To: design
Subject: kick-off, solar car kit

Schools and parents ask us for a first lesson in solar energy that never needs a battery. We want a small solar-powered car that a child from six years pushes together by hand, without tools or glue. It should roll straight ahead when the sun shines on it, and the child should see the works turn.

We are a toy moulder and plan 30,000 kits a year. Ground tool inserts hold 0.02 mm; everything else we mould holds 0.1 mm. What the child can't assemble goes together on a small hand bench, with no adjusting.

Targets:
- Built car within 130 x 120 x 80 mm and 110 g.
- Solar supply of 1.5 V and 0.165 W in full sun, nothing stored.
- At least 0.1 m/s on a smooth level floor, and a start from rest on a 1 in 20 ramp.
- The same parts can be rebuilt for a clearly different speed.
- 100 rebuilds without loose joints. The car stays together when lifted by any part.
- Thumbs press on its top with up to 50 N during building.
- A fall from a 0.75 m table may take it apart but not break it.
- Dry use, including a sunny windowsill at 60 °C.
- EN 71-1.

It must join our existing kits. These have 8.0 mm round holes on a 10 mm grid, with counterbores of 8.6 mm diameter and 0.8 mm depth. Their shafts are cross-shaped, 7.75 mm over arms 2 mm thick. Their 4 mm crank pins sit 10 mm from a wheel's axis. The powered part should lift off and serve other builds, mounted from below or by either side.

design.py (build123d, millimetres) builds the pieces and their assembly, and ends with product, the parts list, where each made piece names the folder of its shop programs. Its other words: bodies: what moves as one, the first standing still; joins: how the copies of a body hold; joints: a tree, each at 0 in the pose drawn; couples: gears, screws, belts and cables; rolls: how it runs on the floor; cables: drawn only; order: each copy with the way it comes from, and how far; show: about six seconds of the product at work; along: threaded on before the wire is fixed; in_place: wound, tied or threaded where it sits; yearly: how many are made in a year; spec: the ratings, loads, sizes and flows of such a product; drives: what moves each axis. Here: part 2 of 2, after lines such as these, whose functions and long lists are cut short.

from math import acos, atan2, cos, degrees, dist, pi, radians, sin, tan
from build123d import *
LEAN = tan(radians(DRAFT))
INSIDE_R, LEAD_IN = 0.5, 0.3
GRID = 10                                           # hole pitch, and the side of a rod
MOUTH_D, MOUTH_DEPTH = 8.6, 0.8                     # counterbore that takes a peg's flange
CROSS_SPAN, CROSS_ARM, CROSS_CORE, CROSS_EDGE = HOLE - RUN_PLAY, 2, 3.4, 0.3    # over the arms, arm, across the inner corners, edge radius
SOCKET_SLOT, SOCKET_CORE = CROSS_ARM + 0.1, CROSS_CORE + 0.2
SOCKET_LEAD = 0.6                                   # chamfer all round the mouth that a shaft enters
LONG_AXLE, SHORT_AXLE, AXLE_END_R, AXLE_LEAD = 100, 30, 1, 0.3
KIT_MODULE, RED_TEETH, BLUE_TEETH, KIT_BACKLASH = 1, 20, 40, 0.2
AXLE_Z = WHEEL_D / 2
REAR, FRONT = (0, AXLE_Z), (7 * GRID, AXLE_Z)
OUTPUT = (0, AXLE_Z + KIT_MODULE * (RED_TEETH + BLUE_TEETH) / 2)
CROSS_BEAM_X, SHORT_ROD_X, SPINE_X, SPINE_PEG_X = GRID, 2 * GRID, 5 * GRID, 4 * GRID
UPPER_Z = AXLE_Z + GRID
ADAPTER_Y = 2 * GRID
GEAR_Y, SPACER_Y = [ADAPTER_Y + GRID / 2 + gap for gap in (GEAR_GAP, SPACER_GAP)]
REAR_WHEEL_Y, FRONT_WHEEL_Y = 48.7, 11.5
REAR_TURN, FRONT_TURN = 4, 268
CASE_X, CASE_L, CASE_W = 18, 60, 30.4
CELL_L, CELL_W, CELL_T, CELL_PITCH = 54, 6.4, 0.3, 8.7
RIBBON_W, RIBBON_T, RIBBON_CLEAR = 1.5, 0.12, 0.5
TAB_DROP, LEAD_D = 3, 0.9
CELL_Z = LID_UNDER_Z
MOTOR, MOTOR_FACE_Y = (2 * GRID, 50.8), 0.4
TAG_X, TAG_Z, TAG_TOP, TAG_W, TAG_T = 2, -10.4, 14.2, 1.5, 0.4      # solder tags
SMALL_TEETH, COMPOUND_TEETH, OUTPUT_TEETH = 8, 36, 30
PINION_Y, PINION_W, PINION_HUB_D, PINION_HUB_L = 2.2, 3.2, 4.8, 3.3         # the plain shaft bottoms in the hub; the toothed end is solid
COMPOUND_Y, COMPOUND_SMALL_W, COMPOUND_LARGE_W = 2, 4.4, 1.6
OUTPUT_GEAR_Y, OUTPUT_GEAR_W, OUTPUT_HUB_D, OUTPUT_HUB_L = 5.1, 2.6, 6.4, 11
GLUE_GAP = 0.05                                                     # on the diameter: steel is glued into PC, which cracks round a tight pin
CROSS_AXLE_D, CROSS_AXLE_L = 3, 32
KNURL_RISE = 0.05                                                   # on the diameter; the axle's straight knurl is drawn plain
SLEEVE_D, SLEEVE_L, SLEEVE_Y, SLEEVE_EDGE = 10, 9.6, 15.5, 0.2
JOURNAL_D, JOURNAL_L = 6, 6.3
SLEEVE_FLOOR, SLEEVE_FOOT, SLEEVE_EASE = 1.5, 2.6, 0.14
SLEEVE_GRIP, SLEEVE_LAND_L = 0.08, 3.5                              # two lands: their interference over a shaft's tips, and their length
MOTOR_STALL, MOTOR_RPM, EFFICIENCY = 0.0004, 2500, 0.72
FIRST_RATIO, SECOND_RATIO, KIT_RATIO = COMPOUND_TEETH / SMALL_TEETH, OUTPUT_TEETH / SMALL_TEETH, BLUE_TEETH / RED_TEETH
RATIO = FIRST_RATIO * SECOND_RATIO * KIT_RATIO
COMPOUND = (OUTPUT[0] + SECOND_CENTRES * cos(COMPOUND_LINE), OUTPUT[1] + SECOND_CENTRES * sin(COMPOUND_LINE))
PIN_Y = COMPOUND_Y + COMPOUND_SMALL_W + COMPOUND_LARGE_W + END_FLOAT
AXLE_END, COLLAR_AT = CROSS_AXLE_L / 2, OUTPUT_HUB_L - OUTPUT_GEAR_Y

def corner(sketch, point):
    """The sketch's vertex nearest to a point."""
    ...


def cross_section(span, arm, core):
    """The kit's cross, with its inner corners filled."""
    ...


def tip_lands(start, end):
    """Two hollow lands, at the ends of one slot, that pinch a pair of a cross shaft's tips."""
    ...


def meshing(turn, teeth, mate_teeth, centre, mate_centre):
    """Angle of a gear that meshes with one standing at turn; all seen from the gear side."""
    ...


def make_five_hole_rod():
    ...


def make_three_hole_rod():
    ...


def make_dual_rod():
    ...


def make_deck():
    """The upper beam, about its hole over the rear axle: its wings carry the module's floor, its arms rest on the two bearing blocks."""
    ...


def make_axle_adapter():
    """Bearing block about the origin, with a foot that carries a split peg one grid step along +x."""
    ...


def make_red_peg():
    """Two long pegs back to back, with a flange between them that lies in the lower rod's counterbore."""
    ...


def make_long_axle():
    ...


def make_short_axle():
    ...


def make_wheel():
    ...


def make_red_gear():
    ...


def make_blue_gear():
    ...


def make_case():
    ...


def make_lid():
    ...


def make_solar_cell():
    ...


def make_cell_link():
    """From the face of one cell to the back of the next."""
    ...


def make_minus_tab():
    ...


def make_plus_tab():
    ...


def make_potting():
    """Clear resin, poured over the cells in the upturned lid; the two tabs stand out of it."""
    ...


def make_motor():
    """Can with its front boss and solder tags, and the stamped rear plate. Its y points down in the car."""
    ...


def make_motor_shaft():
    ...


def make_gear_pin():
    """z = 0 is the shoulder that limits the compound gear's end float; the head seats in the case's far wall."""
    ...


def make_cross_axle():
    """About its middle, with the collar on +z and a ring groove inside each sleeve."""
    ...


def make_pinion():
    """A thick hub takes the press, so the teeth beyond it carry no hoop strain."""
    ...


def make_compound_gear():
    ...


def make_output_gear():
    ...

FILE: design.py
def make_sleeve():
    """z = 0 is the shoulder; the socket for a cross shaft opens to +z, the journal points to -z."""
    bore, neck = (CROSS_AXLE_D + KNURL_RISE + GLUE_GAP) / 2, (JOURNAL_D / 2, 0)
    foot, throat, ease = SLEEVE_FLOOR + SLEEVE_FOOT, SLEEVE_L - SOCKET_LEAD, 2 * SLEEVE_FOOT * LEAN
    socket = [(SLEEVE_FLOOR, 0, 0), (foot, ease, ease), (throat, SLEEVE_EASE, SLEEVE_EASE), (SLEEVE_L, 2 * SOCKET_LEAD, SOCKET_LEAD)]
    with BuildPart() as sleeve:
        with BuildSketch(Plane.XZ) as section:
            Polygon((0, -JOURNAL_L), (JOURNAL_D / 2 - JOURNAL_L * LEAN, -JOURNAL_L), neck, (SLEEVE_D / 2, 0),
                    (SLEEVE_D / 2 - SLEEVE_L * LEAN, SLEEVE_L), (0, SLEEVE_L), align=None)
            chamfer([corner(section, (SLEEVE_D / 2, z)) for z in (-JOURNAL_L, SLEEVE_L)], SLEEVE_EDGE)
            fillet(corner(section, neck), LEAD_IN)
        revolve(axis=Axis.Z)
        # The socket centres the shaft's four tips at its foot, and springs oval on two of them near its mouth, which is chamfered all round
        for z, flanks, tips in socket:
            with BuildSketch(Plane.XY.offset(z)):
                add(cross_section(SLEEVE_D, SOCKET_SLOT + flanks, SOCKET_CORE + flanks))
                Circle((CROSS_SPAN + tips) / 2, mode=Mode.INTERSECT)
        loft(ruled=True, mode=Mode.SUBTRACT)
        add(tip_lands(throat - SLEEVE_LAND_L, throat))
        with Locations(Plane((0, 0, -JOURNAL_L), z_dir=(0, 0, -1))):
            CounterSinkHole(bore, bore + LEAD_IN, JOURNAL_L - SLEEVE_Y + AXLE_END, 90)
    return sleeve.part


def near(at, y, turn=0):
    """On an axis through at (x, z), with the piece's z toward the gear side; turn is seen from that side."""
    return Location((at[0], y, at[1]), (90, 0, turn))


def far(at, y, turn=0):
    return Location((at[0], y, at[1]), (-90, 0, -turn))


OUTPUT_TURN = meshing(REAR_TURN, BLUE_TEETH, RED_TEETH, REAR, OUTPUT)
COMPOUND_TURN = meshing(OUTPUT_TURN, OUTPUT_TEETH, SMALL_TEETH, OUTPUT, COMPOUND)
MOTOR_TURN = meshing(COMPOUND_TURN, COMPOUND_TEETH, SMALL_TEETH, COMPOUND, MOTOR)

if __name__ == "__main__":
    adapter, red_peg, short_axle = make_axle_adapter(), make_red_peg(), make_short_axle()
    wheel, red_gear, sleeve, cell, link = make_wheel(), make_red_gear(), make_sleeve(), make_solar_cell(), make_cell_link()
    assembly = Compound(children=[
        Location((0, 0, UPPER_Z)) * make_deck(),  # Deck-1
        Location((CROSS_BEAM_X, 0, AXLE_Z), (0, 0, 90)) * make_five_hole_rod(),  # Five-hole rod-1
        Location((SHORT_ROD_X, 0, AXLE_Z), (0, 0, -90)) * make_three_hole_rod(),  # Three-hole rod-1
        Location((SPINE_X, 0, AXLE_Z), (90, 0, 0)) * make_dual_rod(),  # Dual rod-1
        *[Location((0, s * ADAPTER_Y, AXLE_Z)) * adapter for s in (-1, 1)],  # Axle adapter
        *[Location((x, 0, AXLE_Z + (GRID - MOUTH_DEPTH) / 2)) * red_peg for x in (CROSS_BEAM_X, SPINE_PEG_X)],  # Red peg
        near(REAR, 0, REAR_TURN) * make_long_axle(),  # Long axle-1
        near(FRONT, 0, FRONT_TURN) * short_axle,  # Short axle-1
        near(REAR, -REAR_WHEEL_Y, REAR_TURN) * wheel,  # Wheel-1
        far(REAR, REAR_WHEEL_Y, REAR_TURN) * wheel,  # Wheel-2
        near(FRONT, -FRONT_WHEEL_Y, FRONT_TURN) * wheel,  # Wheel-3
        far(FRONT, FRONT_WHEEL_Y, FRONT_TURN) * wheel,  # Wheel-4
        near(REAR, -GEAR_Y, REAR_TURN) * make_blue_gear(),  # Blue gear-1
        near(OUTPUT, -GEAR_Y, OUTPUT_TURN) * red_gear,  # Red gear-1
        far(REAR, SPACER_Y, REAR_TURN) * red_gear,  # Red gear-2
        near(OUTPUT, -SLEEVE_Y - SLEEVE_FLOOR - SHORT_AXLE / 2, OUTPUT_TURN) * short_axle,  # Drive shaft-1
        Location() * make_case(),  # Case-1
        Location() * make_lid(),  # Lid-1
        *[Location((CASE_X, k * CELL_PITCH, CELL_Z)) * cell for k in (-1, 0, 1)],  # Solar cell
        *[Location((CASE_X, k * CELL_PITCH, CELL_Z)) * link for k in (-1, 0)],  # Cell link
        Location((CASE_X, -CELL_PITCH, CELL_Z)) * make_plus_tab(),  # Plus tab-1
        Location((CASE_X, CELL_PITCH, CELL_Z)) * make_minus_tab(),  # Minus tab-1
        Location() * make_potting(),  # Potting-1
        far(MOTOR, MOTOR_FACE_Y) * make_motor(),  # Motor-1
        far(MOTOR, MOTOR_FACE_Y) * make_motor_shaft(),  # Motor shaft-1
        far(MOTOR, PINION_Y, MOTOR_TURN) * make_pinion(),  # Pinion-1
        far(COMPOUND, COMPOUND_Y, COMPOUND_TURN) * make_compound_gear(),  # Compound gear-1
        far(COMPOUND, PIN_Y) * make_gear_pin(),  # Gear pin-1
        near(OUTPUT, OUTPUT_GEAR_Y, OUTPUT_TURN) * make_output_gear(),  # Output gear-1
        near(OUTPUT, 0) * make_cross_axle(),  # Cross axle-1
        near(OUTPUT, -SLEEVE_Y, OUTPUT_TURN) * sleeve,  # Sleeve-1
        far(OUTPUT, SLEEVE_Y, OUTPUT_TURN) * sleeve,  # Sleeve-2
    ])

WHITE, BLACK, RED, BLUE = "#f1ede2 plastic", "#111111 plastic", "#d01a10 plastic", "#0c4fc0 plastic"
ACETAL = "acetal (POM)"
CELLS = "solar panel 1.5 V 110 mA, string of three silicon cells on tinned ribbon"
DC_MOTOR = "brushed DC motor RF-300, 1.5 V 0.1 W, plain 2 mm shaft"
WHEEL_STALL = MOTOR_STALL * RATIO * EFFICIENCY
UP, DOWN, NEAR_SIDE, FAR_SIDE = [0, 0, 1], [0, 0, -1], [0, -1, 0], [0, 1, 0]
RED_TAG, BLACK_TAG = [(MOTOR[0] + s * TAG_X, MOTOR_FACE_Y + TAG_Z, MOTOR[1] + TAG_TOP - LEAD_D) for s in (1, -1)]
TAB_Y, TAB_Z = CELL_PITCH + CELL_W / 2 + RIBBON_CLEAR - RIBBON_T, CELL_Z - TAB_DROP + LEAD_D / 2

product = {
    "name": "Solar building-kit car",
    "yearly": 30000,
    "pieces": {
        "Deck": {"folder": "deck", "material": "ABS", "finish": WHITE},
        "Five-hole rod": {"folder": "five_hole_rod", "material": "ABS", "finish": WHITE},
        "Three-hole rod": {"folder": "three_hole_rod", "material": "ABS", "finish": WHITE},
        "Dual rod": {"folder": "dual_rod", "material": "ABS", "finish": WHITE},
        "Axle adapter": {"folder": "axle_adapter", "material": "ABS", "finish": WHITE},
        "Red peg": {"folder": "red_peg", "material": ACETAL, "finish": RED},
        "Long axle": {"folder": "long_axle", "material": "ABS", "finish": BLACK},
        "Short axle": {"folder": "short_axle", "material": "ABS", "finish": BLACK},
        "Drive shaft": {"folder": "short_axle", "material": "ABS", "finish": WHITE},
        "Wheel": {"folder": "wheel", "material": "ABS", "finish": BLACK},
        "Blue gear": {"folder": "blue_gear", "material": ACETAL, "finish": BLUE},
        "Red gear": {"folder": "red_gear", "material": ACETAL, "finish": RED},
        "Case": {"folder": "case", "material": "PC", "finish": "clear"},
        "Lid": {"folder": "lid", "material": "PC", "finish": "clear"},
        "Sleeve": {"folder": "sleeve", "material": "PC", "finish": "clear"},
        "Pinion": {"folder": "pinion", "material": ACETAL, "finish": "white plastic"},
        "Compound gear": {"folder": "compound_gear", "material": ACETAL, "finish": "white plastic"},
        "Output gear": {"folder": "output_gear", "material": ACETAL, "finish": "white plastic"},
        "Cross axle": {"folder": "cross_axle", "material": "cold-heading steel C10C", "finish": "nickel"},
        "Gear pin": {"folder": "gear_pin", "material": "cold-heading steel C10C", "finish": "nickel"},
        "Motor": {"bought": DC_MOTOR, "material": "steel", "finish": "zinc steel", "grams": 21.5},
        "Motor shaft": {"bought": DC_MOTOR, "material": "steel", "finish": "steel", "grams": 0.5},
        "Solar cell": {"bought": CELLS, "material": "silicon", "finish": "#0a0a14 plastic", "grams": 0.25},
        "Cell link": {"bought": CELLS, "material": "copper", "finish": "tin", "grams": 0.02},
        "Plus tab": {"bought": CELLS, "material": "copper", "finish": "tin", "grams": 0.01},
        "Minus tab": {"bought": CELLS, "material": "copper", "finish": "tin", "grams": 0.01},
        "Potting": {"bought": "clear epoxy potting resin for solar cells", "material": "epoxy resin", "finish": "clear", "grams": 2.4},
    },
    "bodies": {
        "chassis": ["Deck-1"],
        "rear axle": ["Long axle-1", "Wheel-1", "Wheel-2", "Blue gear-1", "Red gear-2"],
        "front axle": ["Short axle-1", "Wheel-3", "Wheel-4"],
        "output": ["Cross axle-1", "Output gear-1", "Sleeve-1", "Sleeve-2", "Drive shaft-1", "Red gear-1"],
        "compound": ["Compound gear-1"],
        "rotor": ["Motor shaft-1", "Pinion-1"],
    },
    # Pegs and cross shafts are sprung friction fits, and a child's hand pulls them apart again.
    "joins": [
        ["Dual rod-1", "Three-hole rod-1", "press"],
        *[[f"Axle adapter-{k}", "Five-hole rod-1", "press"] for k in (1, 2)],
        ["Red peg-1", "Five-hole rod-1", "press"], ["Red peg-2", "Dual rod-1", "press"],
        *[[copy, "Deck-1", "press"] for copy in ("Red peg-1", "Red peg-2", "Three-hole rod-1", "Case-1")],
        *[[copy, "Long axle-1", "press"] for copy in ("Wheel-1", "Wheel-2", "Blue gear-1", "Red gear-2")],
        *[[copy, "Short axle-1", "press"] for copy in ("Wheel-3", "Wheel-4")],
        ["Output gear-1", "Cross axle-1", "press"],
        *[[f"Sleeve-{k}", "Cross axle-1", "glue"] for k in (1, 2)],     # light-cured through the clear sleeve; 60 mm2 at 3 MPa hold 180 N, knurl and groove key it
        *[[copy, "Drive shaft-1", "press"] for copy in ("Sleeve-1", "Red gear-1")],
        ["Pinion-1", "Motor shaft-1", "press"],
        ["Gear pin-1", "Case-1", "glue"],
        ["Motor-1", "Case-1", "press"],     # pushed down into a pocket whose six crush ribs grip it
        ["Lid-1", "Case-1", "snap"],
        *[[f"Solar cell-{k}", tab, "solder"] for k, tabs in enumerate((("Plus tab-1", "Cell link-1"), ("Cell link-1", "Cell link-2"), ("Cell link-2", "Minus tab-1")), 1) for tab in tabs],
        *[[copy, "Potting-1", "glue"] for copy in ("Solar cell-1", "Solar cell-2", "Solar cell-3", "Lid-1")],     # cured warm, so that the sun's heat doesn't stretch the cells
    ],
    "joints": [{"name": name, "type": "hinge", "on": "chassis", "moves": name, "at": [at[0], y, at[1]], "axis": FAR_SIDE}
               for name, at, y in (("rear axle", REAR, 0), ("front axle", FRONT, 0), ("output", OUTPUT, 0),
                                   ("compound", COMPOUND, COMPOUND_Y + COMPOUND_SMALL_W), ("rotor", MOTOR, MOTOR_FACE_Y))],
    # Listed from the driven axle back to the rotor; the power runs the other way. The inner gears and journals have a trace of silicone grease
    "couples": [
        {"follows": "output", "drive": "rear axle", "ratio": -KIT_RATIO, "between": ["Red gear-1", "Blue gear-1"]},
        {"follows": "compound", "drive": "output", "ratio": -SECOND_RATIO, "between": ["Compound gear-1", "Output gear-1"]},
        {"follows": "rotor", "drive": "compound", "ratio": -FIRST_RATIO, "between": ["Pinion-1", "Compound gear-1"]},
    ],
    # 33.75:1 gives 9.7 mN m at stall and 74 rpm free at the wheels: 0.44 N and 0.17 m/s. Rated is half of stall, where the motor gives most power.
    "drives": [{"joint": "rear axle", "by": ["Motor-1", "Motor shaft-1"], "rated": round(WHEEL_STALL / 2, 4), "peak": round(WHEEL_STALL, 4),
                "speed": round(6 * MOTOR_RPM / RATIO), "brake": False}],
    "rolls": {"along": [1, 0, 0], "wheels": [["rear axle", "Wheel-1"], ["rear axle", "Wheel-2"], ["front axle", "Wheel-3"], ["front axle", "Wheel-4"]], "driven_by": "rear axle"},
    # One rail: the cell string, 1.5 V and 110 mA in full sun, which also limits the motor's stall current.
    # Red lead: plus tab to the front motor tag. Black lead: minus tab to the rear tag. There is no driver or switch; shade stops the car.
    # Both leads are soldered at each end before the lid goes on.
    "cables": [
        {"d": LEAD_D, "finish": "red plastic", "through": [
            ["chassis", [CASE_X + RIBBON_W / 2, -TAB_Y, TAB_Z], [1, 0.1, 0]], ["chassis", [36, -10.5, TAB_Z - 0.3], [1, 0.2, -0.1]],
            ["chassis", [41, -6, 64.5], [0, 1, -0.2]], ["chassis", [36.5, -2, 63.6], [-1, 0, 0]],
            ["chassis", [31, -6, 63.6], [-0.6, -1, 0]], ["chassis", RED_TAG, [-1, 0, 0]]]},
        {"d": LEAD_D, "finish": "black plastic", "through": [
            ["chassis", [CASE_X + RIBBON_W / 2, TAB_Y, TAB_Z], [1, -0.1, 0]], ["chassis", [30, 10.5, TAB_Z - 0.3], [1, -0.2, -0.1]],
            ["chassis", [34, 6.5, 65], [0, -1, -0.1]], ["chassis", [29, 2.5, 64.8], [-1, -0.1, 0]],
            ["chassis", [20, -3, 64.6], [-0.4, -1, 0]], ["chassis", BLACK_TAG, [0, -1, 0]]]},
    ],
    "order": [
        {"group": "output axle", "steps": [{"put": ["Cross axle-1"]}, {"put": ["Sleeve-1"], "from": NEAR_SIDE, "travel": 8}]},
        {"group": "motor", "steps": [{"put": ["Motor-1", "Motor shaft-1"]}, {"put": ["Pinion-1"], "from": FAR_SIDE, "travel": 8}]},
        {"group": "lid", "steps": [
            {"put": ["Lid-1"]},
            {"put": ["Solar cell-1", "Solar cell-2", "Solar cell-3", "Cell link-1", "Cell link-2", "Plus tab-1", "Minus tab-1"], "from": DOWN, "travel": 12},
            {"put": ["Potting-1"], "in_place": "poured"}]},
        {"group": "module", "steps": [
            {"put": ["Case-1"]},
            {"put": ["Output gear-1"], "from": UP, "travel": 26},
            {"put": ["@output axle"], "from": NEAR_SIDE, "travel": 38},     # pressed to its collar; a hollow anvil through the far bearing backs the gear
            {"put": ["@motor"], "from": UP, "travel": 32},
            {"put": ["Compound gear-1"], "path": [[0, OUTPUT_GEAR_Y - COMPOUND_Y + 0.15, 0], [0, 0, 24]]},
            {"put": ["Gear pin-1"], "from": FAR_SIDE, "travel": 22},
            {"put": ["Sleeve-2"], "from": FAR_SIDE, "travel": 15},
            {"put": ["@lid"], "from": UP, "travel": 12}]},
        {"group": "cross beam", "steps": [
            {"put": ["Five-hole rod-1"]},
            {"put": ["Axle adapter-1", "Axle adapter-2"], "from": DOWN, "travel": 14},
            {"put": ["Red peg-1"], "from": UP, "travel": 10}]},
        {"put": ["Dual rod-1"]},
        {"put": ["Three-hole rod-1"], "from": [-1, 0, 0], "travel": 10},
        {"put": ["Red peg-2"], "from": UP, "travel": 10},
        {"put": ["Deck-1"], "from": UP, "travel": 10},
        {"put": ["@cross beam"], "from": DOWN, "travel": 20},
        {"put": ["Long axle-1"], "from": FAR_SIDE, "travel": 80},
        {"put": ["Blue gear-1"], "from": NEAR_SIDE, "travel": 26},
        {"put": ["Red gear-2"], "from": FAR_SIDE, "travel": 28},
        {"put": ["Wheel-2"], "from": FAR_SIDE, "travel": 14},
        {"put": ["Short axle-1"], "from": FAR_SIDE, "travel": 24},
        {"put": ["Wheel-3"], "from": NEAR_SIDE, "travel": 14},
        {"put": ["Wheel-4"], "from": FAR_SIDE, "travel": 14},
        {"put": ["@module"], "from": UP, "travel": 15},
        {"put": ["Drive shaft-1"], "from": NEAR_SIDE, "travel": 12},
        {"put": ["Red gear-1"], "from": NEAR_SIDE, "travel": 24},
        {"put": ["Wheel-1"], "from": NEAR_SIDE, "travel": 12},
    ],
    "show": [{"move": {"rear axle": 1080}, "seconds": 6, "steady": True}],
    "spec": {
        "size": [114, 105, 69],
        "grams": 98,
        "volts": 1.5, "watts": 0.165,
    },
}
